Households with hard floors, rugs and pets want the daily dust and smears gone without having to think about it, and they don't want to handle the dust. They need a robot vacuum and mop with a dock that charges it and empties its dust. It must find its way in the dark, turn round between chair legs 400 mm apart, pass under low furniture, cross rug edges and door strips, and stop at stairs. The dock stands against a wall in a hall or kitchen, so its footprint matters. Hair, grit, damp floors and knocks are normal use.

This is a mid-priced product: cost matters, but it must not feel flimsy. The buyer moulds plastic household goods and wants to fill its own presses. The largest press takes a part 370 mm across. Assembly is by semi-skilled hands with screwdrivers, and nothing may need adjusting on the line. Motors and electronic units can be bought.

The dock takes the maker's stock mains lead, which ends in an IEC 60320 C17 connector without earth. The set must satisfy IEC 60335-1 and 60335-2-2.

| Target or limit | Value |
|---|---|
| Yearly volume | 100,000 sets |
| Robot across, without bristles | 370 mm at most |
| Robot height | 110 mm at most |
| Dock, width × depth × height | 240 × 190 × 290 mm at most |
| Mass, empty | robot 3.2 kg, dock 2.0 kg at most |
| Dust held | robot 180 ml, dock 2 l at least |
| Water held | 240 ml at least |
| Travel speed | 0.25 m/s at least |
| Suction at the fan, sealed | 12 kPa at least |
| Run per charge | 130 min |
| Recharge | 4.5 h at most |
| Door strip crossed | 8 mm |
| Mains | 230 V, 670 W at most |

The designer's answer:

**Turning between chair legs**

The 400 mm gap settles the outline. A square-fronted body cleans corners better, but its corners have to stay inside the same turning circle, which costs front width. I take a round body, 328 mm across, with both drive wheels on its diameter so that it turns on the spot. A side brush reaches about 40 mm past the outline to fetch dirt from corners.

Working in the dark rules out a camera. A bought lidar needs a view over the body, so it sits in a turret 97 mm high, with the body's rim at 79 mm. The turret's three posts hide only about 7° each.

A dust box lifted out from above would need a hinged lid in the top. I put one container for dust and water in the tail, where it slides out rearward and the dock can reach it. The dust chamber is about 92 × 96 × 26 mm under the filter, or some 220 ml after the ramp and flap. The water side is about 92 × 66 × 45 mm, or 270 ml.

**Keeping the wheels driving**

With water aboard the robot weighs about 30 N. I allow 4.5 N for rolling on carpet and 3 N for the mop's drag, so the wheels must push 7.5 N. At 0.15 N·m rated torque and a 34 mm radius, two wheels give 2 × 0.15 / 0.034 = 8.8 N. At 85 rpm the 68 mm tyre runs at 0.30 m/s.

A small brushed motor needs 56:1 for that. Two spur stages would be about 7.5:1 each, and a 90-tooth gear at module 0.8 is 72 mm across, larger than the wheel. Three stages, 12:48, 12:48 and 12:42, fit in a case 14.5 mm deep. PA6 and acetal gears alternate along this train. The last mesh carries 0.45 N·m / 16.8 mm = 27 N at peak.

Fixed wheels would hang in the air when the floor rides up on a door strip. Each motor, gear case and wheel therefore swings on an arm, pivoted 68 mm ahead of the axle, and can drop 26 mm. A tension spring pulls with about 13 N on a 35 mm lever, which gives 13 × 35 / 68 = 6.7 N at the tyre. At full drop this falls to about 3 N. A strip met square on drops both wheels and adds its climb to the 7.5 N, so the grip there has to be worked out, and the spring made stronger if it falls short. With 13.4 N on the two tyres, pushing 7.5 N takes a friction coefficient of 0.56. Grip on damp floors is the tight spot, and these forces need testing.

The roller has its own floating frame, which lifts it 5 mm over rugs. Its bristles reach 0.7 mm below floor level, so they sweep hard floors too. A 10 W motor at 8:1 turns it at 1,200 rpm; 0.05 N·m there is 6.3 W. A folded silicone sleeve joins the moving throat to the fixed container inlet. The side brush needs 60:1, and I reach it with the wheel drive's motor pinion and first gear, so one mould for each serves both drives. The price is one acetal-on-acetal mesh, at light load.

**A tail that fills with water**

The water sits about 92 mm behind the axle: 0.27 kg × 92 mm = 25 kg·mm, which lifts the front caster. Moving the 205 g battery 35 mm forward recovers only 7 kg·mm and runs into the caster. I add ballast above the caster, just ahead of the battery: eight stamped 3 mm steel plates weighing 0.33 kg together. At 115 mm ahead of the axle they give 38 kg·mm. This is dead mass that the battery has to carry.

The blower stands front left, beside the battery. A closed duct brings it air from the filter, and another leads its exhaust through foam to the left flank. The container's outlet, 31 × 7 mm, is the narrowest place between filter and blower.

**Emptying through the tail**

A port under the robot would need a tongue for it to drive onto. Even a 14 mm port at the dust chamber's rear edge would end 24 mm ahead of the dock's front. That makes the dock 167 + 24 = 191 mm deep before there is any seal round the port, and the limit is 190 mm. I empty through the tail instead, into a tube of 20 mm bore that rises to a bag above the blower.

A flared silicone lip seals on the container. When the mop is off, the arms go to their upper stops and the tail sinks about 4.2 mm, so the lip's lower edge runs 4.5 mm further down.

Every kilopascal in the bag chamber loads its roof with about 33 N (161 × 206 mm). The chamber gets 3.2 mm walls and the lid gets ribs. Their stress at full vacuum is still to be worked out. A fifth screw ties the chamber's floor to the deck beside the blower, so that vacuum doesn't lift it off the seal. A switch under the bag's collar keeps the blower off when no bag is fitted.

Two bronze leaves charge the robot. They push with 1.1 N each, which a 1.8 kg dock resists by friction.

**Making 100,000**

At this volume nearly every shaped plastic part earns a mould, and the largest is 328 mm across. The chassis, which takes the screws and the knocks, is PC-ABS, 2.5 mm thick. Most outer shells and the ducts are ABS; the dock's lower shell and base, around the mains parts, are flame-retardant ABS. The tyre is moulded onto its hub. The roller's core is only a tube, so it is sawn from extrusion. Flat foams are die cut.

I buy the motors, blowers, lidar, pump, battery, power supply and mains inlet. The pack is 14.4 V, 2.6 Ah. The dock supply gives 20 W, and charging at 16.8 V and 0.8 A takes 13.4 W.

Nearly everything goes into the chassis from above: sensors, roller, brush drive, wheel modules, blower and ducts, ballast, board. The caster's fork comes from below, and so at the end do the battery, roller guard, side brush and mop. The chassis's leads run under the deck, with slack at the arms and the roller frame. The container slides in, the upper shell closes over it with eight screws from below, and its leads plug in afterwards through a window in the deck. The bumper follows, then the top disc snaps on and hides that window. The user draws out the container, unclips the roller guard and lifts out the bag; the battery is behind two screws.

**Against the brief**

The model still lacks three changes that are called for below: the recess for the dock's mains inlet, the slope on the side brush's underside and the shorter water nozzles.

- Robot size: met, 97 mm high and 329 mm over its turning circle, which the mop cloth's rear edge sets.
- Dock size: met, 212 × 170 × 260 mm, with the mouth seal's lip about 3 mm ahead of the housing. The mains connector plugs into the back and stands out behind, so the dock can't stand flush against the wall with a straight connector: that need is not met yet. Before release the inlet must go into a recess that takes the stock connector and the bend of its lead. Its depth has to be worked out, because it costs room below the blower, where the exhaust leaves.
- Mass: met for the robot by the weight budget, 2.8 kg. The dock is to be tested: its budget is 1.8 kg, but its thick-walled mouldings may use up most of the 0.2 kg margin.
- Dust: met, about 220 ml in the robot. The bag is sold as 2.5 l but opens to about 2.35 l in this chamber; also met.
- Water: met, about 270 ml to the brim. The outlet lies some 5 mm above the tank's floor, so about 30 ml of that stays behind.
- Speed: met, 0.30 m/s.
- Suction: met on the blower's rating, 15 kPa. Airflow at the roller is to be tested.
- Run time: to be tested. The pack holds 37 Wh, so 130 minutes allows 17 W on average. At full suction it draws 4 A and lasts about 39 minutes, so the target depends on a quiet setting. At the loads worked out above, the roller (6.3 W), wheels (2.3 W) and lidar (1.5 W) leave 7 W for losses, electronics and blower. That looks too little: the roller must slow down or the pack grow.
- Recharge: to be tested. 2.6 Ah at 0.8 A is 3.3 h, plus the taper.
- Door strip: not met yet, and to be tested once changed. The caster fork and the skids have ramps that take 8 mm. A square front on the mop would run its cloth and plate, 5 mm high together, straight into the strip. The plate therefore has a ramp ahead of the cloth, which rises forward at 29° from 1.5 mm to 9 mm off the floor; only the cloth's soft lowest 1.5 mm stays square. The side brush may still catch, as its screw head stands only 2.6 mm off the floor. Before release its underside must slope up past 8 mm. How the brush's arms fit above that slope has to be worked out. With the mop off, the sunken tail leaves the water nozzles only 6.5 mm off the floor; they must end flush with the chassis.
- Stairs: to be tested. The front drop sensors look 25 mm ahead of the caster wheel, which is 83 ms at full speed. Braking at 7.5 N takes 18 mm of it; if the rest is too little on damp floors, the speed must come down. There are none at the rear, so the robot may reverse only over ground it has just crossed.
- Mains: not shown. The ratings leave no margin, so the input is to be measured, and charging must pause during emptying if it runs over: 650 W for the blower and up to about 20 W drawn by the supply while it charges at 13.4 W, at 230 V, with a C18 inlet for the stock lead.
- Safety standards: to be tested.
- Chair legs and press size: met, both by the 329 mm outline.
- Volume: the processes suit 100,000 sets; line rate is to be tested.
- Assembly: nothing needs adjusting, but nine joints are welded and more are glued. Whether the buyer's people can do that is still to be asked.
- Hair, grit, damp and knocks: to be tested.
- Cost: not costed.

design.py (build123d, millimetres) builds the pieces and their assembly, and ends with product, the parts list, where each made piece names the folder of its shop programs. Its other words: bodies: what moves as one, the first standing still; joins: how the copies of a body hold; joints: a tree, each at 0 in the pose drawn; stops: copies that meet at the end of a range; couples: gears, screws, belts and cables; followers: pushed along until they touch; rolls: how it runs on the floor; springs: their two ends; cables: drawn only; order: each copy with the way it comes from, and how far; show: about six seconds of the product at work; along: threaded on before the wire is fixed; bends: pressed aside as the other moves; yearly: how many are made in a year; spec: the ratings, loads, sizes and flows of such a product; drives: what moves each axis. Part 1 of 4:

FILE: design.py
"""Round vacuum and mop robot with lidar, docked at its auto-empty station. +x is toward the tail, +y the robot's right."""
from math import acos, atan2, cos, degrees, hypot, pi, radians, sin, sqrt, tan

from build123d import *


def polar(r, angle, about=(0, 0)):
    return (about[0] + r * cos(radians(angle)), about[1] + r * sin(radians(angle)))


def both_sides(*points):
    return [(x, side * y) for x, y in points for side in (-1, 1)]


def turned(point, about, angle):
    dx, dy = point[0] - about[0], point[1] - about[1]
    return polar(hypot(dx, dy), degrees(atan2(dy, dx)) + angle, about)


# Mouldings and thread-forming screws
PANEL, WALL, THIN = 2.5, 2, 1.8
DRAFT, STEEP = 1, 0.6
TIGHT, KEYED, SNUG = 0.03, 0.08, 0.2  # press fits of knurled pins, of bushes and square stems, and of housings in their collars
BIG, SMALL = 2.9, 2.2
PILOT = {BIG: 2.3, SMALL: 1.75}
CLEAR = {BIG: 3.4, SMALL: 2.6}
BOSS = {BIG: 6.2, SMALL: 5}

# Body
BODY_R, LEAN = 164, 2.5
FLOOR_Z, FLAT_R, SKIRT_Z, DECK_Z, DISC_Z, RIM_Z, TOP_Z = 11.5, 138, 22, 70, 75.5, 79, 97
FLOOR_TOP, DECK_TOP, DISC_TOP = FLOOR_Z + PANEL, DECK_Z + WALL, DISC_Z + PANEL
DISC_X, DISC_R = 5, 147
SHELL_X, CHASSIS_END, LEDGE_R = 16, 92, 154
POST_Z, APRON_Z = 58, 37
SHELL_POSTS = both_sides((-133, 58), (32, 149), (84, 128)) + [(84, -91), (37, 34)]
SHELL_PILOTS, LEAD = (SHELL_POSTS[0], SHELL_POSTS[-1]), 0.4  # the two posts that locate the shell, and the lead-in of pockets
DISC_HOOKS = both_sides((-102, 94), (-48, 82), (80, 106))
HOOK_Z, HOOK_W, HOOK_T, BARB = 66, 8, 1.2, 0.5
VENT_ANGLE, VENT_Z, VENT_PITCH, VENT_RISE = -67.5, 52.5, 7.6, 3.9
VENT_ROWS = (7, 8, 9, 8, 9, 8, 9, 8, 7)
STUD_Y, RECEIVER_Y, STUD_Z, STUD_SEAT = 22, 38, 74.3, 159.6
BUTTON_X, BUTTON_D, RING_D, KEY_PITCH, KEY_TRAVEL = -111, 34, 45, 20, 0.3
BADGE_D, BADGE_T = 69, 0.3

# Bumper
BUMPER_END, BUMPER_Z, BUMPER_IN, BUMPER_TRAVEL = 9.5, 24, 147.5, 4
BUMPER_YAW, SIDE_GAP = 0.75, 2  # it swings about its nose pin when a flank is touched
WINDOW_W, WINDOW_H, WINDOW_Z = 62, 23, 49
STRIP_Z, STRIP_IN = 20, 157.5
STRIP_SCREWS = both_sides(*[polar(160.8, a) for a in (156, 127, 101)])
GUIDE_PINS, GUIDE_PLAY = [(-149.6, 0), *both_sides((-45, 144.8))], (0.15, 1.5, 1.5)
TAB_ANGLES = (140, -140, 92, -92)
RETURN_Y, RETURN_Z, RETURN_X, RETURN_L = 20, 30, -149.3, 13
BUMP_R, BUMP_ANGLES, BUMP_Z = 152.6, (-148, 148), 30.5
PLUNGER, SWITCH_TRAVEL, SWITCH_H, SWITCH_HOLES = 5, 4.5, 5, both_sides((5.7, 3.25))

# Wheel module; the arm's own frame has the axle as origin, y up and z outward
WHEEL_D, WHEEL_W, TYRE_GAP, HUB_D, ARM_Y = 68, 16.5, 2.5, 60, 125
AXLE_Z = WHEEL_D / 2
FINE, COARSE, PINION, SHIFT = 0.5, 0.8, 12, 0.3  # modules, teeth and profile shift
WHEEL_TEETH, AXLE_TEETH = 48, 42
STAGE, LAST_STAGE = FINE * (PINION + WHEEL_TEETH) / 2, COARSE * (PINION + AXLE_TEETH) / 2
TRAIN_ANGLE = 165
SECOND_AT, FIRST_AT, MOTOR_AT = (polar(LAST_STAGE + k * STAGE, TRAIN_ANGLE) for k in range(3))
PIVOT_AT, HORN_AT, PEG_AT, ARM_DROP = (-68, -4), (-64, 34), (-59, 31), 22
ARM_RISE, STOP_LUG = 1.5, 21.5  # with the mop on, the arms stand off their upper stops and the tail settles on the cloth
CASE_H, LAYERS = 14.5, (2.2, 5.3, 9.1)
ARM_SCREWS = [polar(10.6, TRAIN_ANGLE, MOTOR_AT), *[polar(16.5, TRAIN_ANGLE + a, polar(26, TRAIN_ANGLE)) for a in (90, -90)], polar(21.2, -15)]
WHEEL_MOTOR_HOLES = [polar(8.5, TRAIN_ANGLE + a, MOTOR_AT) for a in (90, -90)]
SHAFT_FLAT = 0.6
JOURNAL, SQUARE, SQUARE_Z, BUSH_D, BUSH_L, SPOT = 7.85, 5.4, -7, 12, 6, 0.3
HOOD_X, HOOD_Y, HOOD_Z, HOOD_ROOF, SHELF_Z = (-75, 39), (92, 126.9), 25, 71.8, 57.4
HOOD_EARS = [(-81, 124), (-57, 86), (44, 110)]
SPRING_Y, ANCHOR_X, PEG_D = 133, 30, 4
SPRING_L = ANCHOR_X - PEG_AT[0] - PEG_D
HOOK_SEAT, SPRING_WAY = AXLE_Z + PEG_AT[1] - 0.5, (16, SPRING_Y - 4)  # the seat of the spring's rear hook, and the corner of the shelf's notch
DROPPED_HORN = turned(HORN_AT, PIVOT_AT, -ARM_DROP)
DROP_SWITCH = (-46, 111.5, AXLE_Z + DROPPED_HORN[1])

# Roller module; the gear case's own frame has the roller's axis as origin, x forward, y up and z outward
ROLLER_Z, ROLLER_Y, TUBE_D, TWIST, BRISTLE_R = 20, (-78, 62), 22, 50, 20.7
CHANNEL_R, DOG, DOG_PLAY, ROLLER_BUSH = (12, 13.2, 14.4), 9.2, 0.4, (12, 16, 8)  # floor, lips and top of the bristles' T-slots; the driving square
HOOD_R, FRAME_Z, FRAME_Y = 21.5, 7, (-84, 71)
FRAME_PIVOT_X, FRAME_LIFT, PIVOT_SCREW_X = -46, 6.5, -37.5
FRAME_ARMS = ((-77.5, -1), (20, 1))
THROAT_Y, THROAT_Z = (-33, 11), (27, 41)
INLET_X, INLET_Y, INLET_Z, INLET_HALF = 40, sum(THROAT_Y) / 2, sum(THROAT_Z) / 2, 33
SKID_Y, INLET_GASKET_T, DUCT_GASKET_T = (-55, 41), 3.5, 3
GUARD_CLIPS, FRAME_STOPS = (-70, 54), (-50, 42)
GUARD_SLOTS, FINGER_DIMPLES = [(25.4, y) for y in (-50, 34)], [(-38.5, y) for y in GUARD_CLIPS]
LIP_STUDS = [(20, y) for y in range(-73, 60, 12)]
BIG_TEETH, MID_TEETH, DRIVE_TEETH = 80, 20, 24
ROLLER_ANGLES = (41, 15)
BIG_AT = polar(COARSE * (MID_TEETH + DRIVE_TEETH) / 2, ROLLER_ANGLES[0])
ROLLER_MOTOR_AT = polar(FINE * (PINION + BIG_TEETH) / 2, ROLLER_ANGLES[1], BIG_AT)
ROLLER_MOTOR_HOLES = [polar(8, a, ROLLER_MOTOR_AT) for a in (90, -90)]
CASE_SCREWS = [(25.2, -2), (-25.2, -2)]
ROLLER_COVER_SCREWS = [polar(13, -10, ROLLER_MOTOR_AT), (-10.5, 19), (-13.4, -5)]
ROLLER_CASE_H = 11.2

# Side brush
BRUSH_AT, BRUSH_TEETH, BRUSH_REACH, BRUSH_TURN = (-90, 105), 45, 65, 103
BRUSH_ANGLES = (258, 258, 210)
BRUSH_SECOND = polar(FINE * (PINION + BRUSH_TEETH) / 2, BRUSH_ANGLES[0])
BRUSH_FIRST = polar(STAGE, BRUSH_ANGLES[1], BRUSH_SECOND)
BRUSH_MOTOR_AT = polar(STAGE, BRUSH_ANGLES[2], BRUSH_FIRST)
BRUSH_MOTOR_HOLES = [polar(6, BRUSH_ANGLES[2] + a, BRUSH_MOTOR_AT) for a in (90, -90)]
BRUSH_CASE_Z, BRUSH_COVER_Z = 19.2, 33.5
BRUSH_EARS, BRUSH_SCREWS = [(14, -33), (-23, -53)], [(-19.5, -19.5), (10.8, -22)]
TUFT_R = 30

# Caster, counterweight, battery, blower, duct, lidar, board and sensors
CASTER_X, TRAIL, CASTER_D, CASTER_ROOF, STEM_D, STEM_TOP = -123, 5.5, 18, 29, 4, 40
BAY_X, BAY_Y, BAY_ROOF, COVER_T = (-100, -57), (-21, 55), 51.5, 1.6
COVER_SCREWS = [(-66, -27), (-66, 61)]
PACK_AT, PACK_D, PACK_PLUG, PACK_PADS = (sum(BAY_X) / 2, sum(BAY_Y) / 2), 37.2, 24, (-26, 26)
PLUG_BODY, PLUG_BLADES = (8.5, 17), [(0, y) for y in (-5, 0, 5)]
WEIGHT_X, WEIGHT_Y, WEIGHT_Z, WEIGHT_T, WEIGHTS = (-129, -102), (-24, 46), CASTER_ROOF + WALL, 3, 8
WEIGHT_SCREWS = [(-109, -17), (-112, 38)]
BLOWER_AT, BLOWER_R, BLOWER_Z = (-89, -59), 35, 28
BLOWER_EARS = [polar(40, a) for a in (0, 135, 262)]
DUCT_Z, DUCT_TOP, DUCT_END, DUCT_W, DUCT_POST = 53, 67, 42, 36, (37, -59)
DUCT_EARS = both_sides((0, 26.5))
OUTLET_X, OUTLET_Y, OUTLET_Z = -51, (-90, -75), (30.3, 45.7)  # the blower's spout
EXHAUST_T, EXHAUST_X, EXHAUST_Y, EXHAUST_EAR, MUFFLER_AT = 1.4, (-40, 40), (-91.6, -78), (72, -103), (58.8, -129)
EXHAUST_FLOOR = [(-60, 29), (-30, 29), (-12, 49.5), (12, 49.5), (27, 35), (100, 35)]  # it steps over the roller's hood
LIDAR_X, LIDAR_Z, LIDAR_MOTOR_X, GUARD_R = -38, 62, 52, 36
LIDAR_EARS = both_sides((-31, 31), (31, 31))
GUARD_EARS = [polar(43, a) for a in (90, 210, 330)]
BOARD_Z, BOARD_T = 61, 1.6
BOARD_OUTLINE = [(-143, -34), (-78, -34), (-78, 86), (-117, 86), (-125, 72), (-125, 49), (-143, 36)]
BOARD_SCREWS = both_sides((-135, 10)) + [(-93, -15), (-93, 49)]
PLUGS = {  # middle of each socket's mouth, and the way it faces
    **{name: (-78, y, 0) for name, y in (("right wheel", 78.5), ("battery", 64), ("roller", 53.5), ("pump", 46), ("tail sensors", 37), ("speaker", 1), ("carpet", -8))},
    **{name: (x, -34, -90) for name, x in (("blower", -109.5), ("left wheel", -123.5))},
    **{name: (-143, y, 180) for name, y in (("left sensors", -20), ("obstacle", 0), ("right sensors", 20))},
    "brush": (-109, 86, 90),
}
TOP_PLUGS = {"lidar": (-87, 11), "dock": (-85, 24.5)}  # upright in the deck's window: the shell's leads are plugged in once it is screwed down
CLIFFS = [(r, side * a) for r, a in ((147.5, 165), (147.5, 116.5)) for side in (-1, 1)]  # the front pair looks 25 ahead of the caster
CLIFF_Z, CARPET_AT, NOSE_X = 19.5, (-42.5, -12), -147.5
SPEAKER_AT, SPEAKER_TURN, PUMP_AT, PROBE_AT, PROBE_Z = (-39, -39), 90, (70, 108), (38, 60), 27
BIN_SENSOR, MOP_SENSOR, HALL, MAGNET = (58, 64), (58, 28), (10, 6, 3), (6, 2)
NOZZLES, NOZZLE_Z, STEM_W, MOP_CLIPS = both_sides((78, 22)), 16.4, 3.4, both_sides((64, 50))

# Container and mop
BIN_X, BIN_Y, BIN_WIDE, BIN_R, BIN_Z, BIN_TOP = (44, 93), (-82, 86), 118, 162.5, 19, 66
DUST_X, DUST_Y, FILTER_Z, FILTER_H = (45.8, 138), (-80.2, 16), 47, 8
OUTLET_SILL = 2  # the container's air outlet starts above the filter's seal
PORT_Y, PORT_Z, PORT_W, PORT_H = -34, 38, 44, 14
FLAP_STUDS, FLAP_RISE, DOOR_TAB_Y = (-14, 14), 10, sum(DUST_Y) / 2
LATCH_AT, LATCH_TRAVEL, FILL_AT = (148, 19), 3, (112, 50)
MOP_X, MOP_Y, MOP_R, CLOTH_T = 51, 141, 164.5, 3
MOP_RAMP = (37, 9, 1.5)  # front end of the ramp ahead of the cloth, and the heights of its underside there and at the cloth
TAPES, TAPE_W, TAPE_T = both_sides((66, 67), (98, 103), (138, 21)), 20, 0.8  # hook and loop
SILL_RAMP, MOUTH_HALF, MOUTH_Z = 22, 25.5, (30.5, 51.5)

# Dock
DOCK_X, DOCK_W, DOCK_H, DOCK_CORNER, DOCK_DRAFT = (148.5, 315.5), 212, 260, 22, 0.55
SLANT, SLEEVE_TOP, SLEEVE_LOW, SEAM_Z = 18.3, 249.5, 117.5, 251.3
LOWER_X, LOWER_W, LOWER_Z, DOCK_FLOOR, BASE_Z = (166, 312.8), 206.2, 0.8, 129, 3
FACE_W, FACE_Z = 156, (51, 123)
DOCK_BADGE_Z, LAMP_Z = 183, 124
DOCK_VENT_X, DOCK_VENT_Z, DOCK_VENT_PITCH, DOCK_VENT_RISE = 241, 43.5, 7.2, 4.7
DOCK_VENT_ROWS = (11, 12) * 5 + (11,)
GRIP_X, GRIP_W, GRIP_LEDGE = (197, 261), 110, 216
DOCK_POSTS, DOCK_POST_Z = both_sides((185, 89), (295, 87)), 62
SLEEVE_SCREWS, FEET = both_sides((203, 78), (275, 88)) + [(232, -24)], both_sides((183, 68), (296, 66))  # the middle screw keeps the chamber's floor on the blower's seal
DECK_SPRUE = (236, -36)
PIPE_D, RISER_X, BEND_R, BAG_INLET_Z, BAG_X = 24, 296, 45, 205, 281
FAN_AT, CUP_Z, CUP_EAR_T = (244, 32), (38, 118), 3.2
CUP_EARS = [polar(55, a) for a in (0, 115, 235)]
SUPPLY_AT, SUPPLY_EARS, INLET_AT = (240, -70), [(-39, 0), (39, 0)], (20, 22)
BEACON_Z, BEACON_OFF, BEACON_SCREWS = 101, 17, both_sides((13, 46))
BEAM_DROP, BEAM_PITCH, BAFFLE = 13, 7, (42, 10)
LEAF_Y, LEAF_OFF, LAMP_WAY = 59, 8, (-14, 118.5)
TUBE_Z, LIP_FLARE, LIP_SQUEEZE, LIP_CHIN = PORT_Z - 1.5, (5, 4), 0.6, 4.5
COLLAR_HALF, COLLAR_Z, COLLAR_T = 32, (160, 244), 2
COLLAR_GAP = 0.2  # the rails squeeze the collar's sealing ring to this
BAG_SWITCH, BAG_STROKE, GROMMET_AT = (PORT_Y + 24, 158), 3, (290, -8)
CHAMBER, BAG_Z = 3.2, 139  # the walls that bear the vacuum


def flank(z):
    """The body's radius at height z."""
    return BODY_R - (z - SKIRT_Z) * tan(radians(LEAN))


# Sketches and features
def rect(x0, x1, y0, y1, r=0):
    with BuildSketch() as plan:
        with Locations(((x0 + x1) / 2, (y0 + y1) / 2)):
            RectangleRounded(abs(x1 - x0), abs(y1 - y0), r) if r else Rectangle(abs(x1 - x0), abs(y1 - y0))
    return plan.sketch


def rects(points, w, h, r=0, turn=0):
    with BuildSketch() as plan:
        with Locations(*points):
            RectangleRounded(w, h, r, rotation=turn) if r else Rectangle(w, h, rotation=turn)
    return plan.sketch


def discs(points, d):
    with BuildSketch() as plan:
        with Locations(*points):
            Circle(d / 2)
    return plan.sketch


def disc(d, at=(0, 0)):
    return discs([at], d)


def outline(points, r=0):
    area = sum(a[0] * b[1] - a[1] * b[0] for a, b in zip(points, [*points[1:], points[0]]))
    with BuildSketch() as plan:
        Polygon(*(points if area > 0 else points[::-1]), align=None)
        if r:
            fillet(plan.vertices(), r)
    return plan.sketch


def belted(*circles):
    """The outline of a band laid round circles (centre, radius)."""
    outermost = [max(circles, key=lambda c: c[0][0] * cos(radians(a)) + c[0][1] * sin(radians(a)) + c[1]) for a in range(360)]
    circles = [c for k, c in enumerate(outermost) if c is not outermost[k - 1]]
    spans = list(zip(circles, circles[1:] + circles[:1]))
    ways = [degrees(atan2(b[1] - a[1], b[0] - a[0]) - acos((ra - rb) / hypot(b[0] - a[0], b[1] - a[1]))) for (a, ra), (b, rb) in spans]
    with BuildSketch() as plan:
        with BuildLine():
            for k, ((a, ra), (b, rb)) in enumerate(spans):
                CenterArc(a, ra, ways[k - 1], (ways[k] - ways[k - 1]) % 360)
                Line(polar(ra, ways[k], a), polar(rb, ways[k], b))
        make_face()
    return plan.sketch


def set_in(points, by):
    """The corners of an anticlockwise outline whose edges are all moved inward."""
    ways = [degrees(atan2(b[1] - a[1], b[0] - a[0])) for a, b in zip(points, [*points[1:], points[0]])]
    halves = [((b - a + 180) % 360 - 180) / 2 for a, b in zip([ways[-1], *ways], ways)]
    return [polar(by / cos(radians(half)), way - half + 90, point) for point, way, half in zip(points, ways, halves)]


def moved(points, by):
    return [(x + by[0], y + by[1]) for x, y in points]


def radial(r0, r1, width, angles):
    return [Rot(0, 0, a) * rect(r0, r1, -width / 2, width / 2) for a in angles]


def gear(module, teeth, shift=0):
    """Involute spur teeth of 20 degrees with moulded backlash; a tooth points along x."""
    pitch, alpha = module * teeth / 2, radians(20)
    base, tip, root = pitch * cos(alpha), pitch + module * (1 + shift), pitch - module * (1.25 - shift)
    involute = lambda a: tan(a) - a
    half = lambda r: degrees(module * (pi / 2 + 2 * shift * tan(alpha) - 0.1) / (2 * pitch) + involute(alpha) - involute(acos(min(base / r, 1))))
    start = max(base, root)
    radii = [start + (tip - start) * f for f in (0, 0.15, 0.4, 0.7, 1)]
    edges = []
    for k in range(teeth):
        a, b = 360 * k / teeth, 360 * (k + 1) / teeth
        up, down = [polar(r, a - half(r)) for r in radii], [polar(r, a + half(r)) for r in radii[::-1]]
        feet = polar(root, a + half(start)), polar(root, b - half(start))
        edges += [Edge.make_spline([Vector(p) for p in up]), Edge.make_line(up[-1], down[0]), Edge.make_spline([Vector(p) for p in down]), Edge.make_line(*feet)]
        if start > root:
            edges += [Edge.make_line(down[-1], feet[0]), Edge.make_line(feet[1], polar(start, b - half(start)))]
    return Face(Wire(edges))


def meshed(phase, teeth, way, driven):
    """The turn of a gear that lies toward 'way' from one that is turned by 'phase'."""
    return way + 180 + 180 / driven - (phase - way) * teeth / driven


ALONG_X = Plane.YZ  # sketch y and z, height x
ALONG_Y = Plane.XZ  # sketch x and z, height -y


def prism(sketches, z0, z1, draft=0, plane=Plane.XY):
    """Extrusions from z0, where they have the sketch's size, to z1; the draft narrows them on the way."""
    solids = []
    for sketch in sketches if isinstance(sketches, list) else [sketches]:
        for face in sketch.faces():
            with BuildPart():
                solid = extrude(face if face.normal_at().Z > 0 else -face, amount=abs(z1 - z0), taper=draft).solid()
            solids.append(plane.location * Pos(0, 0, z0) * (solid if z1 > z0 else solid.mirror(Plane.XY)))
    return solids


def spun(points, at=(0, 0), round_off=()):
    """A section of (radius, z) points revolved about the upright through 'at'; round_off: (point, radius)."""
    with BuildPart() as body:
        with BuildSketch(Plane.XZ) as section:
            add(outline(points))
            for point, r in round_off:
                fillet(section.vertices().sort_by_distance((*point, 0))[0], r)
        revolve(axis=Axis.Z)
    return Pos(*at) * body.part


def pad(*feature, **how):
    add(prism(*feature, **how))


def pocket(*feature, **how):
    add(prism(*feature, **how), mode=Mode.SUBTRACT)


def remove(solids):
    add(solids, mode=Mode.SUBTRACT)


def keep(solids):
    add(solids, mode=Mode.INTERSECT)


def pilots(points, mouth, floor, screw):
    pocket(discs(points, PILOT[screw]), mouth, floor, STEEP)


def bosses(points, z0, z1, screw, floor=None):
    """Screw bosses from z0 to their face at z1, with pilot holes down to 'floor'."""
    pad(discs(points, BOSS[screw] + 2 * abs(z1 - z0) * tan(radians(STEEP))), z0, z1, STEEP)
    pilots(points, z1, z0 if floor is None else floor, screw)


def posts(points, z0, z1, d, end, hole):
    """Hollow posts from z0 to z1, d across at their face, cored from behind up to an end wall with a hole."""
    way, grow = (1 if z1 > z0 else -1), 2 * abs(z1 - z0) * tan(radians(STEEP))
    pad(discs(points, d + grow), z0, z1, STEEP)
    pocket(discs(points, d - 3 + grow), z0 - way * 3, z1 - way * end, STEEP)
    pocket(discs(points, hole), z1 - way * end, z1)


def lead_in(sketches, z):
    """Chamfers the mouths of pockets that open upward at z; the sketches are LEAD larger than the pockets."""
    pocket(sketches, z, z - 1, 30)


def ringed(rings):
    """The closed band through rings of points, each ring joined to the next by straight lines."""
    edges = [Edge.make_spline([Vector(p) for p in ring], periodic=True, parameters=list(range(len(ring) + 1))) for ring in rings]
    band = Solid(Shell([Face.make_surface_from_curves(a, b) for a, b in zip(edges, edges[1:] + edges[:1])]))
    return band.fix()


def cone(inset, z0, z1):
    """The body's leaning flank, set in by 'inset', as a solid."""
    return spun([(0, z0), (flank(z0) - inset, z0), (flank(z1) - inset, z1), (0, z1)])


def hole_field(rows, pitch, rise, sizes):
    """Staggered vent holes about the origin, smallest at the border: (across, up, diameter)."""
    for j, count in enumerate(rows):
        for i in range(count):
            inward = min(j, len(rows) - 1 - j, 2 * min(i, count - 1 - i) + (count < max(rows) and max(rows) < 10))
            yield (i - (count - 1) / 2) * pitch, (j - (len(rows) - 1) / 2) * rise, sizes[min(inward, len(sizes) - 1)]


def hook(x, y, way, z0, z1):
    """The section (y, z) of a snap arm from z0 that catches at z1 toward 'way' past the edge at y, extruded about x; it lets go over a ramp of 40 degrees."""
    on, face = (1 if z1 > z0 else -1), y - way * 0.15
    back, lean = face - way * HOOK_T, way * abs(z1 - z0) * tan(radians(STEEP))
    section = outline([(back - 2 * lean, z0), (face - lean, z0), (face, z1 - on * 0.18), (y + way * BARB, z1 + on * 0.6), (y + way * BARB, z1 + on), (face - way * 0.4, z1 + on * 3), (back, z1 + on * 3)])
    arm = prism(section, x - HOOK_W / 2, x + HOOK_W / 2, plane=ALONG_X)[0]
    return arm & prism(rects([(x, y)], HOOK_W, 10), z0, z1 + on * 3.5, STEEP)[0]


# Body
def cliff_plans(w, h, corner=1.2):
    return [Rot(0, 0, a) * rects([(r, 0)], h, w, corner) for r, a in CLIFFS]


def bumper_switch_holes():
    return [turned((BUMP_R - x, y), (0, 0), a) for a in BUMP_ANGLES for x, y in SWITCH_HOLES]


def battery_cover_plan(grow=0):
    return rect(BAY_X[0] - 1 - grow, BAY_X[1] + 1 + grow, BAY_Y[0] - 11 - grow, BAY_Y[1] + 11 + grow, 4 + grow)


def speaker_plan(grow=0):
    return rects([(0, 0)], 28 + 2 * grow, 9 + 2 * grow, 1.5 + grow)


def pump_plan(grow=0):
    return rects([(0, 0)], 34 + 2 * grow, 16 + 2 * grow, 2 + grow)


def stems(points, under=0):
    return rects(points, STEM_W - under, STEM_W - under, 0.6)


def pivot_post_y(y, side):
    return y + side * 6


def make_chassis():
    slope = [(FLAT_R, FLOOR_Z), (BODY_R - 0.8, SKIRT_Z - 1.2)]
    well = lambda side, g: outline([(x, side * y) for x, y in ((-47 - g, 103.5 - g), (36 + g, 103.5 - g), (36 + g, 127 + g), (24 + g, 127 + g), (24 + g, 143 + g), (-47 - g, 143 + g))], 2.5)
    roller_bay = lambda g: rect(-31 - g, 31 + g, -88 - g, 86 + g, 2 + g)
    root, caster = FLOOR_TOP - 0.5, (CASTER_X, 0)
    speaker, pump = Pos(*SPEAKER_AT) * Rot(0, 0, SPEAKER_TURN), Pos(*PUMP_AT)
    dish = spun([(0, FLOOR_Z - 1), (BODY_R, FLOOR_Z - 1), (BODY_R, SKIRT_Z), (BODY_R - 3.5, SKIRT_Z), (FLAT_R - 0.3, FLOOR_TOP), (0, FLOOR_TOP)])
    with BuildPart() as chassis:
        # dished floor, set back behind the bumper and open under the container's tail
        add(dish)
        keep(prism((disc(310, (2, 0)) + rect(SHELL_X, 170, -170, 170)) & rect(-170, CHASSIS_END, -170, 170), 0, 30))
        # collars, caster well, battery bay and cradles
        pad([well(-1, 1.6), well(1, 1.6)], root, 21, DRAFT)
        pad(cliff_plans(19.2, 10.2), root, 24.5, STEEP)
        pad(disc(40.6, caster), root, CASTER_ROOF + WALL, DRAFT)
        pad(disc(8.4, caster), CASTER_ROOF, STEM_TOP, DRAFT)
        pad(battery_cover_plan(THIN), root, FLOOR_Z + COVER_T + THIN)
        pad(rect(*BAY_X, *BAY_Y, 3.5), root, BAY_ROOF + THIN, STEEP)
        pad([disc(17.4, CARPET_AT), speaker * speaker_plan(1.7), pump * pump_plan(1.7), rects([(NOSE_X, 0)], 8.2, 23.4, 2)], root, 25, STEEP)
        pad(rect(NOSE_X + 3, CASTER_X - 18, -6.5, 6.5), root, 24.5, STEEP)
        pad(disc(7.6, PROBE_AT), root, PROBE_Z - 4, DRAFT)
        # ribbed round seat under the blower
        for d, inner in ((66, 63), (42, 39)):
            seat = prism(disc(d, BLOWER_AT), root, 19, DRAFT)[0] - prism(disc(inner, BLOWER_AT), 19, root, DRAFT)[0]
            add(seat)
        pad([Pos(*BLOWER_AT) * rib for rib in radial(20.3, 32.3, 1.4, range(20, 360, 45))], root, 18.5, DRAFT)
        # floor ribs, and the container's rails, guides and stops
        pad([rect(-54, -34, y - 0.7, y + 0.7) for y in (5, 45, 65)] + [rect(32.5, 34, -76, -67), rect(32.5, 34, -40, 26)], root, 17, DRAFT)
        pad([rect(x - 0.7, x + 0.7, *span) for x, span in ((-128, (-52, -27)), (-128, (27, 52)), (-112, (20, 62)), (-68, (-118, -92)), (-92, (-122, -93)), (44, (-136, -90)), (54, (116.5, 134)))], root, 18, DRAFT)
        pad([rect(*span, y - 0.7, y + 0.7) for y, span in ((-102, (-104, -62)), (-36, (-139, -114)), (36, (-139, -103)), (-96, (-44, 81)), (-112, (50, 88)), (93, (-44, 40)), (123, (50, 76)))], root, 17.5, DRAFT)
        pad([rect(BIN_X[0], CHASSIS_END - 1, y - 0.8, y + 0.8) for y in (-72, -36)] + [rect(BIN_X[0], 72, y - 0.8, y + 0.8) for y in (0, 36, 74)], root, BIN_Z, DRAFT)
        pad([rect(50, 90, BIN_Y[0] - 2.2, BIN_Y[0] - 0.1), rect(50, 73, BIN_Y[1] + 0.1, BIN_Y[1] + 2.2), rect(83, 90, BIN_Y[1] + 0.1, BIN_Y[1] + 2.2)], root, 34, STEEP)
        pad([rect(42.2, 44.3, -78, -68), rect(42.2, 44.3, 42, 52)], root, 30, STEEP)
        # slotted posts of the inlet frame
        pad([rect(INLET_X - 2.1, INLET_X + 3.9, INLET_Y + side * (INLET_HALF - 2), INLET_Y + side * (INLET_HALF + 2.2)) for side in (-1, 1)], root, 28, STEEP)
        pocket(rects([(INLET_X + WALL / 2, INLET_Y)], WALL + 0.45, 2 * INLET_HALF + 0.6), 28, FLOOR_TOP, STEEP)
        # pockets whose cheeks keep the bumper's springs preloaded until its fingers take over, and the tabs that trap its strip
        seat_x = RETURN_X + RETURN_L
        troughs = lambda x0, x1, half: [rect(x0, x1, side * (RETURN_Y - half), side * (RETURN_Y + half)) for side in (-1, 1)]
        pad(troughs(RETURN_X - 2.1, seat_x + 2, 5.2), root, RETURN_Z + 4, STEEP)
        remove([room - dish for room in prism(troughs(RETURN_X - 0.3, seat_x + 0.05, 3.3), RETURN_Z + 4, root, STEEP)])
        pocket(troughs(-156, RETURN_X + 0.5, 1.9), RETURN_Z + 4, 10, STEEP)
        pad(troughs(RETURN_X + BUMPER_TRAVEL + 0.6, seat_x + 0.5, 0.8), root, RETURN_Z - 3, STEEP)
        pad(radial(146.4, 149.3, 8.3, TAB_ANGLES), root, BUMPER_Z + 2.3, STEEP)
        pocket(radial(149, 160, 10, TAB_ANGLES), 10, BUMPER_Z + 0.3, STEEP)
        pad(radial(147.5, 157, 7.6, TAB_ANGLES), BUMPER_Z + 0.3, BUMPER_Z + 2.3)
        # bearings of the roller frame
        for y, side in FRAME_ARMS:
            middle = pivot_post_y(y, side)
            pad(rects([(FRAME_PIVOT_X, middle)], 9.4, 4.4), root, ROLLER_Z + 2.7, STEEP)
            pocket(disc(5.3, (FRAME_PIVOT_X, ROLLER_Z)) + rects([(FRAME_PIVOT_X, ROLLER_Z + 2)], 5.3, 4), -middle - 3, -middle + 3, plane=ALONG_Y)
        # screw bosses and posts
        bosses([(PIVOT_SCREW_X, pivot_post_y(*arm)) for arm in FRAME_ARMS], root, ROLLER_Z + 2.7, SMALL, FLOOR_TOP)
        bosses(both_sides(*HOOD_EARS), root, HOOD_Z, BIG, 16.8)
        bosses(moved(BLOWER_EARS, BLOWER_AT), root, BLOWER_Z, BIG, FLOOR_TOP)
        bosses(moved(BRUSH_EARS, BRUSH_AT), root, BRUSH_CASE_Z, SMALL, 13.7)
        bosses(bumper_switch_holes(), root, BUMP_Z - SWITCH_H / 2, SMALL, 19)
        bosses(WEIGHT_SCREWS, root, WEIGHT_Z, BIG, FLOOR_TOP + 2)
        x, y = WEIGHT_SCREWS[1]
        pad([rect(x - 0.8, x + 0.8, 16, y - 2), rect(x + 2, BAY_X[0] + 1, y - 0.8, y + 0.8)], root, WEIGHT_Z - 1, STEEP)
        pad(discs(COVER_SCREWS, BOSS[SMALL] + 0.1), FLOOR_TOP, 20, STEEP)
        bosses(BOARD_SCREWS[2:], BAY_ROOF + 1, BOARD_Z, SMALL, BAY_ROOF + THIN)
        posts(BOARD_SCREWS[:2], CASTER_ROOF + 1, BOARD_Z, 6.2, 5.5, PILOT[SMALL])
        posts(SHELL_POSTS, root, POST_Z, 9.4, WALL, CLEAR[BIG])
        posts([DUCT_POST], root, DUCT_Z - 8, 9.4, WALL, CLEAR[BIG])
        posts([EXHAUST_EAR], root, DUCT_TOP - WALL, 7.4, 8.5, PILOT[BIG])
        pad(discs(SHELL_PILOTS, 9.4), POST_Z, POST_Z + 1.6, STEEP)
        pocket(discs(SHELL_PILOTS, BOSS[BIG] + 1), POST_Z + 1.6, POST_Z, 15)
        # nests of the Hall switches
        pad(rects(moved([BIN_SENSOR, MOP_SENSOR], (0.9, 0)), HALL[0] + 1.8, HALL[1] + 3.2), root, FLOOR_TOP + 2.5)
        pocket(rects(moved([BIN_SENSOR, MOP_SENSOR], (-0.5, 0)), HALL[0] + 1.4, HALL[1] + 0.4), FLOOR_TOP + 2.5, FLOOR_TOP)
        remove(spun([(0, FLOOR_Z), *slope, (BODY_R + 5, SKIRT_Z - 0.4), (BODY_R + 5, 5), (0, 5)]))
        # skids that lift the roller guard over a sill
        skids = prism([rect(-56, -31.2, y - 0.9, y + 0.9) for y in SKID_Y], FLOOR_Z + 0.5, 4.8, DRAFT)
        add([skid - prism(outline([(-57, FLOOR_Z + 0.6), (-33, 4.7), (-57, 4.7)]), -100, 100, plane=ALONG_Y)[0] for skid in skids])
        # openings, wells and pockets
        pocket([well(-1, 0), well(1, 0)], 22, 10, STEEP)
        pocket([roller_bay(0), disc(12, BRUSH_AT), rects(MOP_CLIPS, HOOK_W + 0.6, 4), stems(NOZZLES, KEYED)], 10, 17)
        pocket(disc(37, caster), FLOOR_Z, CASTER_ROOF, DRAFT)
        pocket(disc(STEM_D + 0.2, caster), CASTER_ROOF, STEM_TOP)
        pocket(battery_cover_plan(0.2), FLOOR_Z, FLOOR_Z + COVER_T)
        pocket(discs(COVER_SCREWS, PILOT[SMALL] + 0.1), FLOOR_Z + COVER_T, 20, STEEP)
        pocket(rect(BAY_X[0] + THIN, BAY_X[1] - THIN, BAY_Y[0] + THIN, BAY_Y[1] - THIN, 1.7), FLOOR_Z, BAY_ROOF, STEEP)
        pocket(rects([(PACK_AT[0], PACK_AT[1] + PACK_PLUG)], *[size + 0.2 for size in PLUG_BODY], 1), BAY_ROOF, BAY_ROOF + THIN)
        pocket(cliff_plans(16 - SNUG, 7 - SNUG), 24.5, CLIFF_Z, STEEP)
        pocket(cliff_plans(13.6, 5), FLOOR_Z, CLIFF_Z, STEEP)
        pocket([disc(14 - SNUG, CARPET_AT), speaker * speaker_plan(-SNUG / 2), pump * pump_plan(-SNUG / 2)], 25, FLOOR_TOP, STEEP)
        pocket(rects([(NOSE_X, 0)], 4.8 - SNUG, 20 - SNUG, 0.8), 25, 18.5, STEEP)
        pocket(disc(11, CARPET_AT), FLOOR_Z, FLOOR_TOP)
        pocket(rects(FINGER_DIMPLES, 11, 13, 4.5), FLOOR_Z, FLOOR_Z + 1, 45)
        mouth = 2 * LEAD - SNUG
        lead_in(cliff_plans(16 + mouth, 7 + mouth, 1.2 + LEAD), 24.5)
        lead_in([disc(14 + mouth, CARPET_AT), speaker * speaker_plan(mouth / 2), pump * pump_plan(mouth / 2), rects([(NOSE_X, 0)], 4.8 + mouth, 20 + mouth, 0.8 + LEAD)], 25)
        pocket(stems([PROBE_AT], KEYED), PROBE_Z - 4, PROBE_Z - 10.5)
    return chassis.part


def vent_pins():
    # The holes lie evenly round the flank, and all run along y
    holes = [disc(d, (polar(flank(VENT_Z), VENT_ANGLE + degrees(u / flank(VENT_Z)))[0], VENT_Z + v)) for u, v, d in hole_field(VENT_ROWS, VENT_PITCH, VENT_RISE, (2.4, 2.8, 3.1))]
    return [pin - cone(WALL + 1, SKIRT_Z, DECK_Z + 1) for pin in prism(holes, 120, BODY_R + 2, plane=ALONG_Y)]


def tail_opening():
    """The container's mouth, the rising lower edge beside it, and the seats of studs and receivers."""
    mouth = prism(outline([(100, -BIN_WIDE - 0.5), (190, -BIN_WIDE - 2), (190, BIN_WIDE + 2), (100, BIN_WIDE + 0.5)]), SKIRT_Z - 3, DECK_Z)
    rise = prism(outline([(CHASSIS_END, SKIRT_Z), (CHASSIS_END, SKIRT_Z - 3), (190, SKIRT_Z - 3), (190, 30), (116, 29)]), -140, 140, plane=ALONG_Y)
    studs, receivers = [(side * STUD_Y, STUD_Z) for side in (-1, 1)], [(side * RECEIVER_Y, STUD_Z) for side in (-1, 1)]
    seats = prism(discs(studs, 3.06), 149, 165, plane=ALONG_X) + prism(discs(studs, 6.3), STUD_SEAT, 165, plane=ALONG_X)
    return mouth + rise + seats + prism(discs(receivers, 3.06), 145, 165, plane=ALONG_X)


def shell_rear(x):
    return prism(rect(x, 200, -200, 200), SKIRT_Z, RIM_Z + 1, STEEP)[0]


def shell_bore():
    return prism(disc(2 * LEDGE_R + 2), SKIRT_Z, DECK_Z, STEEP)[0]


def make_upper_shell():
    centre, lidar = (DISC_X, 0), (LIDAR_X, 0)
    with BuildPart() as shell:
        # rear flank with its raised rim, and the recess for the top disc
        add(spun([(0, SKIRT_Z), (BODY_R, SKIRT_Z), (flank(RIM_Z), RIM_Z), (0, RIM_Z)], round_off=[((flank(RIM_Z), RIM_Z), 1.5)]))
        keep(shell_rear(SHELL_X))
        channel = cone(WALL, SKIRT_Z, RIM_Z - WALL) & shell_rear(SHELL_X + WALL)
        remove([channel - prism(disc(2 * DISC_R + 4.8, centre), RIM_Z, DECK_Z, DRAFT)[0], shell_bore()])
        pad([rect(146, 158.6, y - 3.3, y + 3.3) & disc(2 * flank(RIM_Z) - 2) for y in (-STUD_Y, STUD_Y, -RECEIVER_Y, RECEIVER_Y)], RIM_Z - 1, DECK_Z, DRAFT)
        pad(discs(SHELL_POSTS[2:6], BOSS[BIG] + 0.5), RIM_Z - 1, DECK_Z, STEEP)
        remove(spun([(0, DECK_TOP), (DISC_R + 0.2, DECK_TOP), (DISC_R + 0.3, DISC_TOP), (DISC_R + 5, RIM_Z), (0, RIM_Z)], centre))
        # deck, with the ledge that carries the bumper and the ribs that carry the disc
        pad(disc(2 * LEDGE_R) & rect(-170, SHELL_X + 1.5, -170, 170), DECK_Z, DECK_TOP)
        ledge = spun([(LEDGE_R - 1.7, DECK_TOP), (LEDGE_R, DECK_TOP), (LEDGE_R - 0.1, RIM_Z - 2.3), (LEDGE_R - 1.6, RIM_Z - 2.3)])
        add((ledge & prism(rect(-170, SHELL_X + 1, -170, 170), DECK_Z, RIM_Z)[0]) - prism(radial(150, 160, 14, (106.5, -106.5)), RIM_Z, DECK_Z, DRAFT))
        pad(radial(150, LEDGE_R + 2.4, 12, (106.5, -106.5)), DECK_Z, DECK_TOP)  # lugs round the side pins' slots
        ribs = radial(60, 138, 1.4, (-40, -22, 22, 40)) + radial(30, 138, 1.4, (0,)) + radial(52, 84, 1.4, (75, -75, 105, -105)) + radial(112, 138, 1.4, (-160, -145, 133, 58, -58))
        pad(ribs, DECK_TOP - 0.5, DISC_Z, DRAFT)
        # apron behind the bumper
        apron = spun([(LEDGE_R - 2.6, DECK_Z + 0.5), (LEDGE_R - 0.2, DECK_Z + 0.5), (LEDGE_R - 0.55, APRON_Z), (LEDGE_R - 2.25, APRON_Z)])
        add([apron & part for part in prism([rect(-170, -84, side * 26, side * 170) for side in (-1, 1)], DECK_Z + 0.5, APRON_Z, STEEP)])
        # bosses, and the catches of the disc's hooks
        bosses(SHELL_POSTS, DECK_Z + 0.5, POST_Z, BIG, DECK_Z)
        bosses(moved(LIDAR_EARS, lidar), DECK_Z + 0.5, LIDAR_Z, BIG, DECK_TOP)
        bosses(moved(GUARD_EARS, lidar), DECK_Z + 0.5, 66, SMALL, DECK_TOP)
        pad([rect(x - 4.3, x + 4.3, y, y + (1.5 if y > 0 else -1.5)) for x, y in DISC_HOOKS], DECK_Z + 0.5, HOOK_Z, STEEP)
        pocket([rect(x - 4.3, x + 4.3, y, y - (2.6 if y > 0 else -2.6)) for x, y in DISC_HOOKS], DECK_Z, DECK_TOP)
        # openings over the wheels, the lidar and the board; slots for the bumper's pins, the latch and the inlet frame
        windows = [rect(HOOD_X[0] - 1, HOOD_X[1] + 1, side * (HOOD_Y[0] - 1), side * (HOOD_Y[1] + 1), 4) for side in (-1, 1)]
        windows += [disc(63, lidar), outline([(-141, -33), (-80, -33), (-80, 85), (-114, 85), (-122, 71), (-122, 47), (-141, 33)], 3)]
        windows += [rects([PLUGS["battery"][:2]], 10, 16, 2)]
        slots = [rect(x - 1.85, x + BUMPER_TRAVEL + 2.3, y - 1.85 - play, y + 1.85 + play, 1.8) for (x, y), play in zip(GUIDE_PINS, GUIDE_PLAY)]
        pocket(windows + slots + [rects([(LATCH_AT[0] - 0.15, LATCH_AT[1])], 4.9, 16), rects([(INLET_X + WALL / 2, INLET_Y)], WALL + 0.4, 11)], DECK_Z, DECK_TOP)
        remove(tail_opening())
        remove(vent_pins())
    return shell.part


def make_top_disc():
    with BuildPart() as top:
        pad(disc(2 * DISC_R, (DISC_X, 0)), DISC_Z, DISC_TOP)
        fillet(top.edges().group_by(Axis.Z)[-1], 0.4)
        pocket([disc(2 * GUARD_R + 5, (LIDAR_X, 0)), disc(RING_D + 0.1, (BUTTON_X, 0))], DISC_Z, DISC_TOP)
        add([hook(x, y, 1 if y > 0 else -1, DISC_Z, HOOK_Z - 0.05) for x, y in DISC_HOOKS])
    return top.part


def make_button_ring():
    inner, outer = BUTTON_D / 2 + 0.2, RING_D / 2
    with BuildPart() as ring:
        add(spun([(inner + 0.05, -1.2), (outer + 2.5, -1.2), (outer + 2.5, 0), (outer, 0), (outer, PANEL), (inner, PANEL)]))
        pad(rects(both_sides((0, inner + 1.3)), 3, 1.4), -1.2, -3)  # keys for the cap
    return ring.part


def make_button_cap():
    r, keys = BUTTON_D / 2, [(side * KEY_PITCH / 2, 0) for side in (-1, 1)]
    with BuildPart() as cap:
        add(spun([(0, 0.9), (r - 1.6, 0.9), (r - 1.5, -2.9), (r + 2, -2.9), (r + 2, -1.7), (r + 0.05, -1.7), (r, PANEL), (0, PANEL)], round_off=[((r, PANEL), 0.4)]))
        pocket(rects(both_sides((0, r + 2)), 3.5, 3.2), -1.7, -2.9)
        pad(discs(keys, 2.8), 1, BOARD_Z + BOARD_T + 5 - DISC_Z, STEEP)
    return cap.part


def guard_windows():
    """Three windows between the posts, each opening outward."""
    with BuildPart() as window:
        for r in (12, 42):
            with BuildSketch(Plane.YZ.offset(r)):
                with Locations((0, 83.8)):
                    RectangleRounded(2 * r * tan(radians(56.5)), 8.4 + r / 60, 2)
        loft(ruled=True)
    return [Rot(0, 0, a) * window.part for a in (0, 120, 240)]


def make_lidar_guard():
    r = GUARD_R
    section = [(r - 2.6, DECK_TOP), (r + 2.1, DECK_TOP), (r + 2, DISC_TOP + 0.6), (r + 0.1, DISC_TOP + 1.3), (r - 0.2, TOP_Z), (0, TOP_Z), (0, TOP_Z - 2.2), (r - 3, TOP_Z - 2.2)]
    with BuildPart() as guard:
        add(spun(section, round_off=[((r - 0.2, TOP_Z), 0.8)]))
        pocket(disc(BADGE_D + 0.3), TOP_Z, TOP_Z - BADGE_T)
        pad([belted((ear, 3.4), ((ear[0] * 0.88, ear[1] * 0.88), 4)) for ear in GUARD_EARS], DECK_TOP, DECK_TOP + 1.6)
        pocket(discs(GUARD_EARS, CLEAR[SMALL]), DECK_TOP, DISC_Z)
        remove(guard_windows())
    return guard.part


def make_badge():
    with BuildPart() as badge:
        pad(disc(BADGE_D), 0, BADGE_T)
    return badge.part


def make_battery_cover():
    with BuildPart() as cover:
        pad(battery_cover_plan(), 0, COVER_T)
        pad(rects(moved([(-18.8, 0), (18.8, 0)], PACK_AT), 1.2, 68), COVER_T, COVER_T + 6.5, STEEP)
        pocket(discs(COVER_SCREWS, CLEAR[SMALL]), 0, COVER_T)
    return cover.part


def make_battery_pad():
    with BuildPart() as foam:
        pad(rects([(0, 0)], 18, 14, 2), 0, 1.6)
    return foam.part


def make_counterweight():
    """One plate of the stack that keeps the caster loaded when the tank is full."""
    with BuildPart() as plate:
        with BuildSketch() as plan:
            add(rect(*WEIGHT_X, *WEIGHT_Y))
            add(rect(WEIGHT_X[0], CASTER_X + 5.5, -5.5, 5.5), mode=Mode.SUBTRACT)
            fillet(plan.vertices(), 2)
        extrude(amount=WEIGHT_T)
        pocket(discs(WEIGHT_SCREWS, CLEAR[BIG]), 0, WEIGHT_T)
    return plate.part


def make_charge_stud():
    """Its tail is a 1.6 mm pin, on which the lead's socket is pushed."""
    with BuildPart() as stud:
        add(spun([(0, -14), (0.6, -14), (0.8, -13.7), (0.8, -9.6), (1.5, -8.4), (1.5, 0), (3, 0), (3, 1.4), (0, 1.4)], round_off=[((3, 1.4), 0.5)]))
    return stud.part

# Bumper
def window_plan(grow=0):
    return belted(*[((side * (WINDOW_W - WINDOW_H) / 2, WINDOW_Z), WINDOW_H / 2 + grow) for side in (-1, 1)])


def window_cut(grow=0):
    return prism(window_plan(grow), -150, -180, plane=ALONG_X)[0]


def bumper_front():
    return prism(rect(-200, BUMPER_END, -200, 200), STRIP_Z, RIM_Z + 1, STEEP)[0]


def make_bumper():
    top = (flank(RIM_Z), RIM_Z)
    section = [(flank(BUMPER_Z) - WALL, BUMPER_Z), (flank(BUMPER_Z), BUMPER_Z), top, (BUMPER_IN + 7, RIM_Z), (BUMPER_IN - 1, RIM_Z - 0.7), (BUMPER_IN - 1, RIM_Z - WALL), (flank(RIM_Z - WALL) - WALL, RIM_Z - WALL)]
    with BuildPart() as bumper:
        add(spun(section, round_off=[(top, 2)]))
        pocket(disc(2 * (BUMPER_IN + SIDE_GAP), (SIDE_GAP, 0)), RIM_Z - WALL, RIM_Z)  # the lip leaves room round the top disc
        add([boss & cone(0.8, BUMPER_Z, RIM_Z - 1) for boss in prism(discs(STRIP_SCREWS, 5.8), RIM_Z, BUMPER_Z, STEEP)])
        pocket(discs(STRIP_SCREWS, PILOT[SMALL]), BUMPER_Z, BUMPER_Z + 9)
        pad(discs(GUIDE_PINS, 3.8), RIM_Z - 1.5, DECK_Z - 1, STEEP)
        pad(radial(LEDGE_R + BUMPER_TRAVEL - 0.05, 160.5, 1.3, (168, 192)), RIM_Z - 1.5, DECK_Z - 1, STEEP)  # buffers that meet the deck
        keep(bumper_front())
        remove(window_cut(0.1))
    return bumper.part


def make_bumper_strip():
    with BuildPart() as strip:
        add(spun([(STRIP_IN + 0.1, STRIP_Z), (BODY_R - 1.8, STRIP_Z), (BODY_R - 0.3, STRIP_Z + 1.8), (flank(BUMPER_Z), BUMPER_Z), (STRIP_IN, BUMPER_Z)]))
        keep(prism(rect(-200, BUMPER_END - 0.1, -200, 200), BUMPER_Z, STRIP_Z, DRAFT))
        pad(radial(153.5, 159, 6, TAB_ANGLES), BUMPER_Z, BUMPER_Z - 2.5)
        pad(rect(-159, NOSE_X - 4.05 - BUMPER_TRAVEL, -4, 4), BUMPER_Z, BUMPER_Z - 2.5)  # buffer that meets the chassis
        # fingers for the return springs and lugs for the switches, each with a ramp at its top
        fingers = [rect(-159, RETURN_X + 0.06, side * (RETURN_Y - 1), side * (RETURN_Y + 1)) for side in (-1, 1)]
        pad(fingers, BUMPER_Z, BUMPER_Z - 2.5)
        pad(fingers, BUMPER_Z, 35.5, STEEP)
        pocket(outline([(RETURN_X + 0.5, 32.5), (RETURN_X + 0.5, 36), (RETURN_X - 1.5, 36)]), -30, 30, plane=ALONG_Y)
        face = BUMP_R + PLUNGER
        lug = prism(rect(face - 0.06, face + 2, -4.5, 4.5), BUMPER_Z, 34.5, STEEP)[0] - prism(outline([(face - 0.5, 31.5), (face - 0.5, 35), (face + 1.1, 35)]), -6, 6, plane=ALONG_Y)[0]
        add([Rot(0, 0, a) * lug for a in BUMP_ANGLES])
        pocket(discs(STRIP_SCREWS, CLEAR[SMALL]), STRIP_Z, BUMPER_Z)
        pocket(discs(STRIP_SCREWS, 4.6), STRIP_Z, STRIP_Z + 1.9, 3)
    return strip.part


def make_nose_window():
    with BuildPart() as window:
        add((cone(0, 30, 70) - cone(WALL + 0.1, 30, 70)) & window_cut())
        add((cone(WALL + 0.05, 30, 70) - cone(WALL + 1.3, 30, 70)) & window_cut(2))
        remove((cone(WALL, 30, 70)) & window_cut(-1.5))
    return window.part


def make_spring(outer, wire, length):
    with BuildPart() as spring:
        pad(disc(outer) - disc(outer - 2 * wire), 0, length)
    return spring.part


def make_bumper_spring():
    return make_spring(6, 0.5, RETURN_L)


# Wheel module
def arm_plan():
    return belted(((0, 0), 20.2), (MOTOR_AT, 14), *[(at, 2.9) for at in ARM_SCREWS])


def make_left_wheel_arm():
    with BuildPart() as arm:
        # gear case, with the plate for pivot and spring peg and the lug that meets the upper stop
        pad(arm_plan(), 0, CASE_H, STEEP)
        pad(belted((PIVOT_AT, 4), (MOTOR_AT, 14), (PEG_AT, 3.6), (HORN_AT, 1.3)), 0, THIN)
        pad(rect(3, 6.5, 18.5, STOP_LUG), 0, 11, STEEP)
        pad(disc(PEG_D + 0.1, PEG_AT), 0, 14, STEEP)
        pad(belted((PEG_AT, 3.1), (polar(13, 90, MOTOR_AT), 1)), 1, 4.2, DRAFT)
        room = belted(((0, 0), 18.3), (polar(26, TRAIN_ANGLE), 14.9), (MOTOR_AT, 12)) - discs(ARM_SCREWS, 5.2)
        pocket(room, CASE_H, THIN, STEEP)
        pilots(ARM_SCREWS, CASE_H, 5, SMALL)
        pad(disc(BUSH_D + 4), 1, BUSH_L, DRAFT)
        pad(disc(4.3, SECOND_AT), 1, LAYERS[1] - 0.2, DRAFT)
        pad(disc(4.3, FIRST_AT), 1, LAYERS[0] - 0.2)
        # motor sleeve, horn and pivot barrel on the inner side
        pad(disc(28, MOTOR_AT), 0, -19, STEEP)
        pad(belted((HORN_AT, 1.3), (polar(13, 125, MOTOR_AT), 1.3)), 0, -19, STEEP)
        pad(belted((PIVOT_AT, 1.2), (polar(13, 224, MOTOR_AT), 1.2)), 0, -19, STEEP)
        pad(disc(8, PIVOT_AT), 0, HOOD_Y[0] + 2.4 - ARM_Y, STEEP)
        pocket(disc(25, MOTOR_AT), -19, 0, STEEP)
        lands = prism([Pos(*PIVOT_AT) * land for land in radial(1.57, 3, 0.7, (90, 210, 330))], -31, THIN)
        remove(prism(disc(3.85, PIVOT_AT), -31, THIN, STEEP)[0] - lands)  # drafted bore; the pin runs on three straight lands
        pocket([disc(BUSH_D - KEYED), discs([FIRST_AT, SECOND_AT], 2 - TIGHT), disc(6.2, MOTOR_AT), discs(WHEEL_MOTOR_HOLES, 2.8)], 0, BUSH_L)
        pocket(discs(WHEEL_MOTOR_HOLES, 5.3), THIN, THIN - SPOT)
    return arm.part


def make_left_arm_cover():
    with BuildPart() as cover:
        pad(arm_plan(), CASE_H, CASE_H + 1.6)
        pad(disc(4.3, FIRST_AT), CASE_H, LAYERS[2], DRAFT)
        pad([disc(4.3, SECOND_AT), disc(11)], CASE_H, CASE_H - 0.2)
        pad(disc(3.2, MOTOR_AT), CASE_H, 5.8, STEEP)  # keeps the pinion on its shaft
        slot = belted(*[(polar(off, TRAIN_ANGLE, FIRST_AT), 1.03) for off in (-0.15, 0.15)])
        pocket([slot, disc(2.05, SECOND_AT), disc(JOURNAL + 0.25), discs(ARM_SCREWS, CLEAR[SMALL])], 8, CASE_H + 2)
    return cover.part


def mirrored(part):
    with BuildPart() as other:
        mirror(part, about=Plane.XZ)
    return other.part


def make_right_wheel_arm():
    return mirrored(make_left_wheel_arm())


def make_right_arm_cover():
    return mirrored(make_left_arm_cover())


def housing_envelope(top=HOOD_ROOF + WALL):
    return prism(outline([(HOOD_X[0], HOOD_Y[0] + 3), (HOOD_X[0] + 3, HOOD_Y[0]), (HOOD_X[1], HOOD_Y[0]), (HOOD_X[1], HOOD_Y[1]), (HOOD_X[0], HOOD_Y[1])]), HOOD_Z, top, STEEP)[0]


def housing_pin_holes():
    hole = disc(3 - TIGHT, (PIVOT_AT[0], AXLE_Z + PIVOT_AT[1]))
    return prism(hole, -80, -HOOD_Y[0] - 3, plane=ALONG_Y) + prism(hole, -HOOD_Y[1] + 1, -150, plane=ALONG_Y)


def make_right_wheel_housing():
    (x0, x1), (y0, y1), (sx, sy, sz) = HOOD_X, HOOD_Y, DROP_SWITCH
    with BuildPart() as housing:
        # hood, open toward the gear case
        add(housing_envelope())
        pad([belted((ear, 4.6), (root, 4)) for ear, root in zip(HOOD_EARS, ((-76, 121), (-57, 91), (40, 110)))], HOOD_Z, HOOD_Z + WALL)
        pad(belted((HOOD_EARS[2], 4.6), ((x1 - 1, y0 + 3), 0.8), ((x1 - 1, y1 - 3), 0.8)), HOOD_Z, HOOD_Z + WALL)  # the rear ear spreads along its wall
        pad(discs(HOOD_EARS[::2], 9.2), HOOD_Z, HOOD_Z - 1.5)  # cups that find two of the chassis' bosses
        pocket(discs(HOOD_EARS[::2], BOSS[BIG] + 0.9), HOOD_Z - 1.5, HOOD_Z, 15)
        pocket(outline([(x0 + WALL, y0 + 3.3), (x0 + 3.3, y0 + WALL), (x1 - WALL, y0 + WALL), (x1 - WALL, y1 - WALL), (x0 + WALL, y1 - WALL)]), HOOD_Z, HOOD_ROOF, STEEP)
        pocket(rect(x0 + WALL, 1, y1 - 5, y1 + 5), HOOD_Z, HOOD_ROOF, STEEP)
        pocket(rect(-5, x1 - WALL, y1 - 5, y1 + 5), HOOD_Z, SHELF_Z, STEEP)
        # outer cheek of the pivot, shelf with the spring's anchor, lower stop and switch bosses
        pad(outline([(x0, y1 - 1), (x0 + WALL, y1 - 1), (x0 + WALL, y1 + 0.2), (-64.3, y1 + 0.2), (-64.3, y1 + 3), (x0, y1 + 3)]), HOOD_Z, 35, STEEP)
        notch = rect(0, SPRING_WAY[0], SPRING_WAY[1], SPRING_Y + 10)  # the spring swings into it as the wheel drops
        pad(rect(1.5, x1 - 2.5, y1 - 1.5, SPRING_Y + 4.5) - notch, SHELF_Z, SHELF_Z + WALL)
        pad(rect(1.7, 12, y1 - 1.5, SPRING_WAY[1] - 0.2), SHELF_Z + 1, SHELF_Z + 3.3)
        pad(disc(PEG_D + 0.15, (ANCHOR_X, SPRING_Y)), SHELF_Z + 1, DECK_Z - 0.5, STEEP)
        pad([rect(ANCHOR_X, x1 - 3.5, SPRING_Y - 0.8, SPRING_Y + 0.8), rect(ANCHOR_X - 0.8, ANCHOR_X + 0.8, y1 - 1.5, SPRING_Y)], SHELF_Z + 1, HOOK_SEAT, STEEP)
        pad(rect(x1 - 4.4, x1 - 2.7, y1 - 1.5, SPRING_Y + 4), SHELF_Z + 1, 69, STEEP)
        pad(rect(DROPPED_HORN[0] + 1.2, -38, 119.5, 121.7), HOOD_ROOF + 0.5, sz - 1.5, STEEP)
        bosses(moved(SWITCH_HOLES, (sx, sy)), HOOD_ROOF + 0.5, sz + SWITCH_H / 2, SMALL, HOOD_ROOF + WALL)
        pocket(discs(HOOD_EARS, CLEAR[BIG]), HOOD_Z, HOOD_Z + WALL)
        pocket(rect(-51, -36, y0 - 2, y0 + 4), HOOD_Z, 66, STEEP)
        remove(housing_pin_holes())
    return housing.part


def make_left_wheel_housing():
    return mirrored(make_right_wheel_housing())


def make_motor_pinion():
    with BuildPart() as pinion:
        pad(gear(FINE, PINION, SHIFT), 0, 3.2)
        pocket(disc(1.98) & rect(-2, SHAFT_FLAT, -2, 2), 0, 3.2)
    return pinion.part


def make_first_gear():
    with BuildPart() as wheel:
        pad(gear(FINE, WHEEL_TEETH, -SHIFT), 0, 2.8)
        pad(gear(FINE, PINION, SHIFT), 2.8, 6.7)
        pocket(disc(2.12), 0, 6.7)
    return wheel.part


def make_second_gear():
    with BuildPart() as wheel:
        pad(gear(FINE, WHEEL_TEETH, -SHIFT), 0, 3.5)
        pad(gear(COARSE, PINION, SHIFT), 3.5, 8.8)
        pocket(disc(19) - disc(11), 0, 1.5)
        pocket(disc(2.12), 0, 8.8)
    return wheel.part


def square(grow=0):
    return rects([(0, 0)], SQUARE + grow, SQUARE + grow, 0.6)


def make_axle_gear():
    z = LAYERS[2]
    with BuildPart() as wheel:
        pad(gear(COARSE, AXLE_TEETH, -SHIFT), z, z + 5)
        pocket(disc(26.5) - disc(11), z + 5, z + 2.2)
        pad(disc(11), z, BUSH_L + 0.2, 3)
        pad(disc(JOURNAL), CASE_H + 1.6, -0.4)
        pad(disc(JOURNAL), -0.4, SQUARE_Z, DRAFT)  # the round shaft carries the hub, the square only drives it; the screw reaches into the bush's length
        pad(square(), SQUARE_Z, -13, STEEP)
        pocket(disc(4.6), CASE_H + 1.6, 5.5, STEEP)
        pilots([(0, 0)], -13, 5.5, BIG)
    return wheel.part


def make_wheel_hub():
    r, z0, z1 = HUB_D / 2, -TYRE_GAP, -TYRE_GAP - WHEEL_W
    middle = (z0 + z1) / 2
    section = [(0, -15), (6, -15), (9, z1), (r - 0.2, z1), (r, middle - 1), (r + 0.8, middle - 0.8), (r + 0.8, middle + 0.8), (r, middle + 1), (r - 0.2, z0), (r - 1.7, z0),
               (r - 2.1, z1 + THIN), (10, z1 + THIN), (7.2, -13), (6.1, -13), (5.9, -0.4), (0, -0.4)]
    with BuildPart() as hub:
        add(spun(section))
        spokes = prism(radial(5.3, r - 1.4, 1.4, range(0, 360, 60)), z1 + 1, -7, STEEP)
        add([spoke - spun([(0, -14.5), (6.3, -14.5), (9.6, z1 + 0.5), (0, z1 + 0.5)]) for spoke in spokes])
        pocket(disc(JOURNAL + 0.1), -0.4, SQUARE_Z - 0.2, DRAFT)
        pocket(square(0.1), SQUARE_Z, -13, STEEP)
        lead_in(disc(JOURNAL + 0.1 + 2 * LEAD), -0.4)
        pocket(disc(CLEAR[BIG]), -13, -15)
    return hub.part
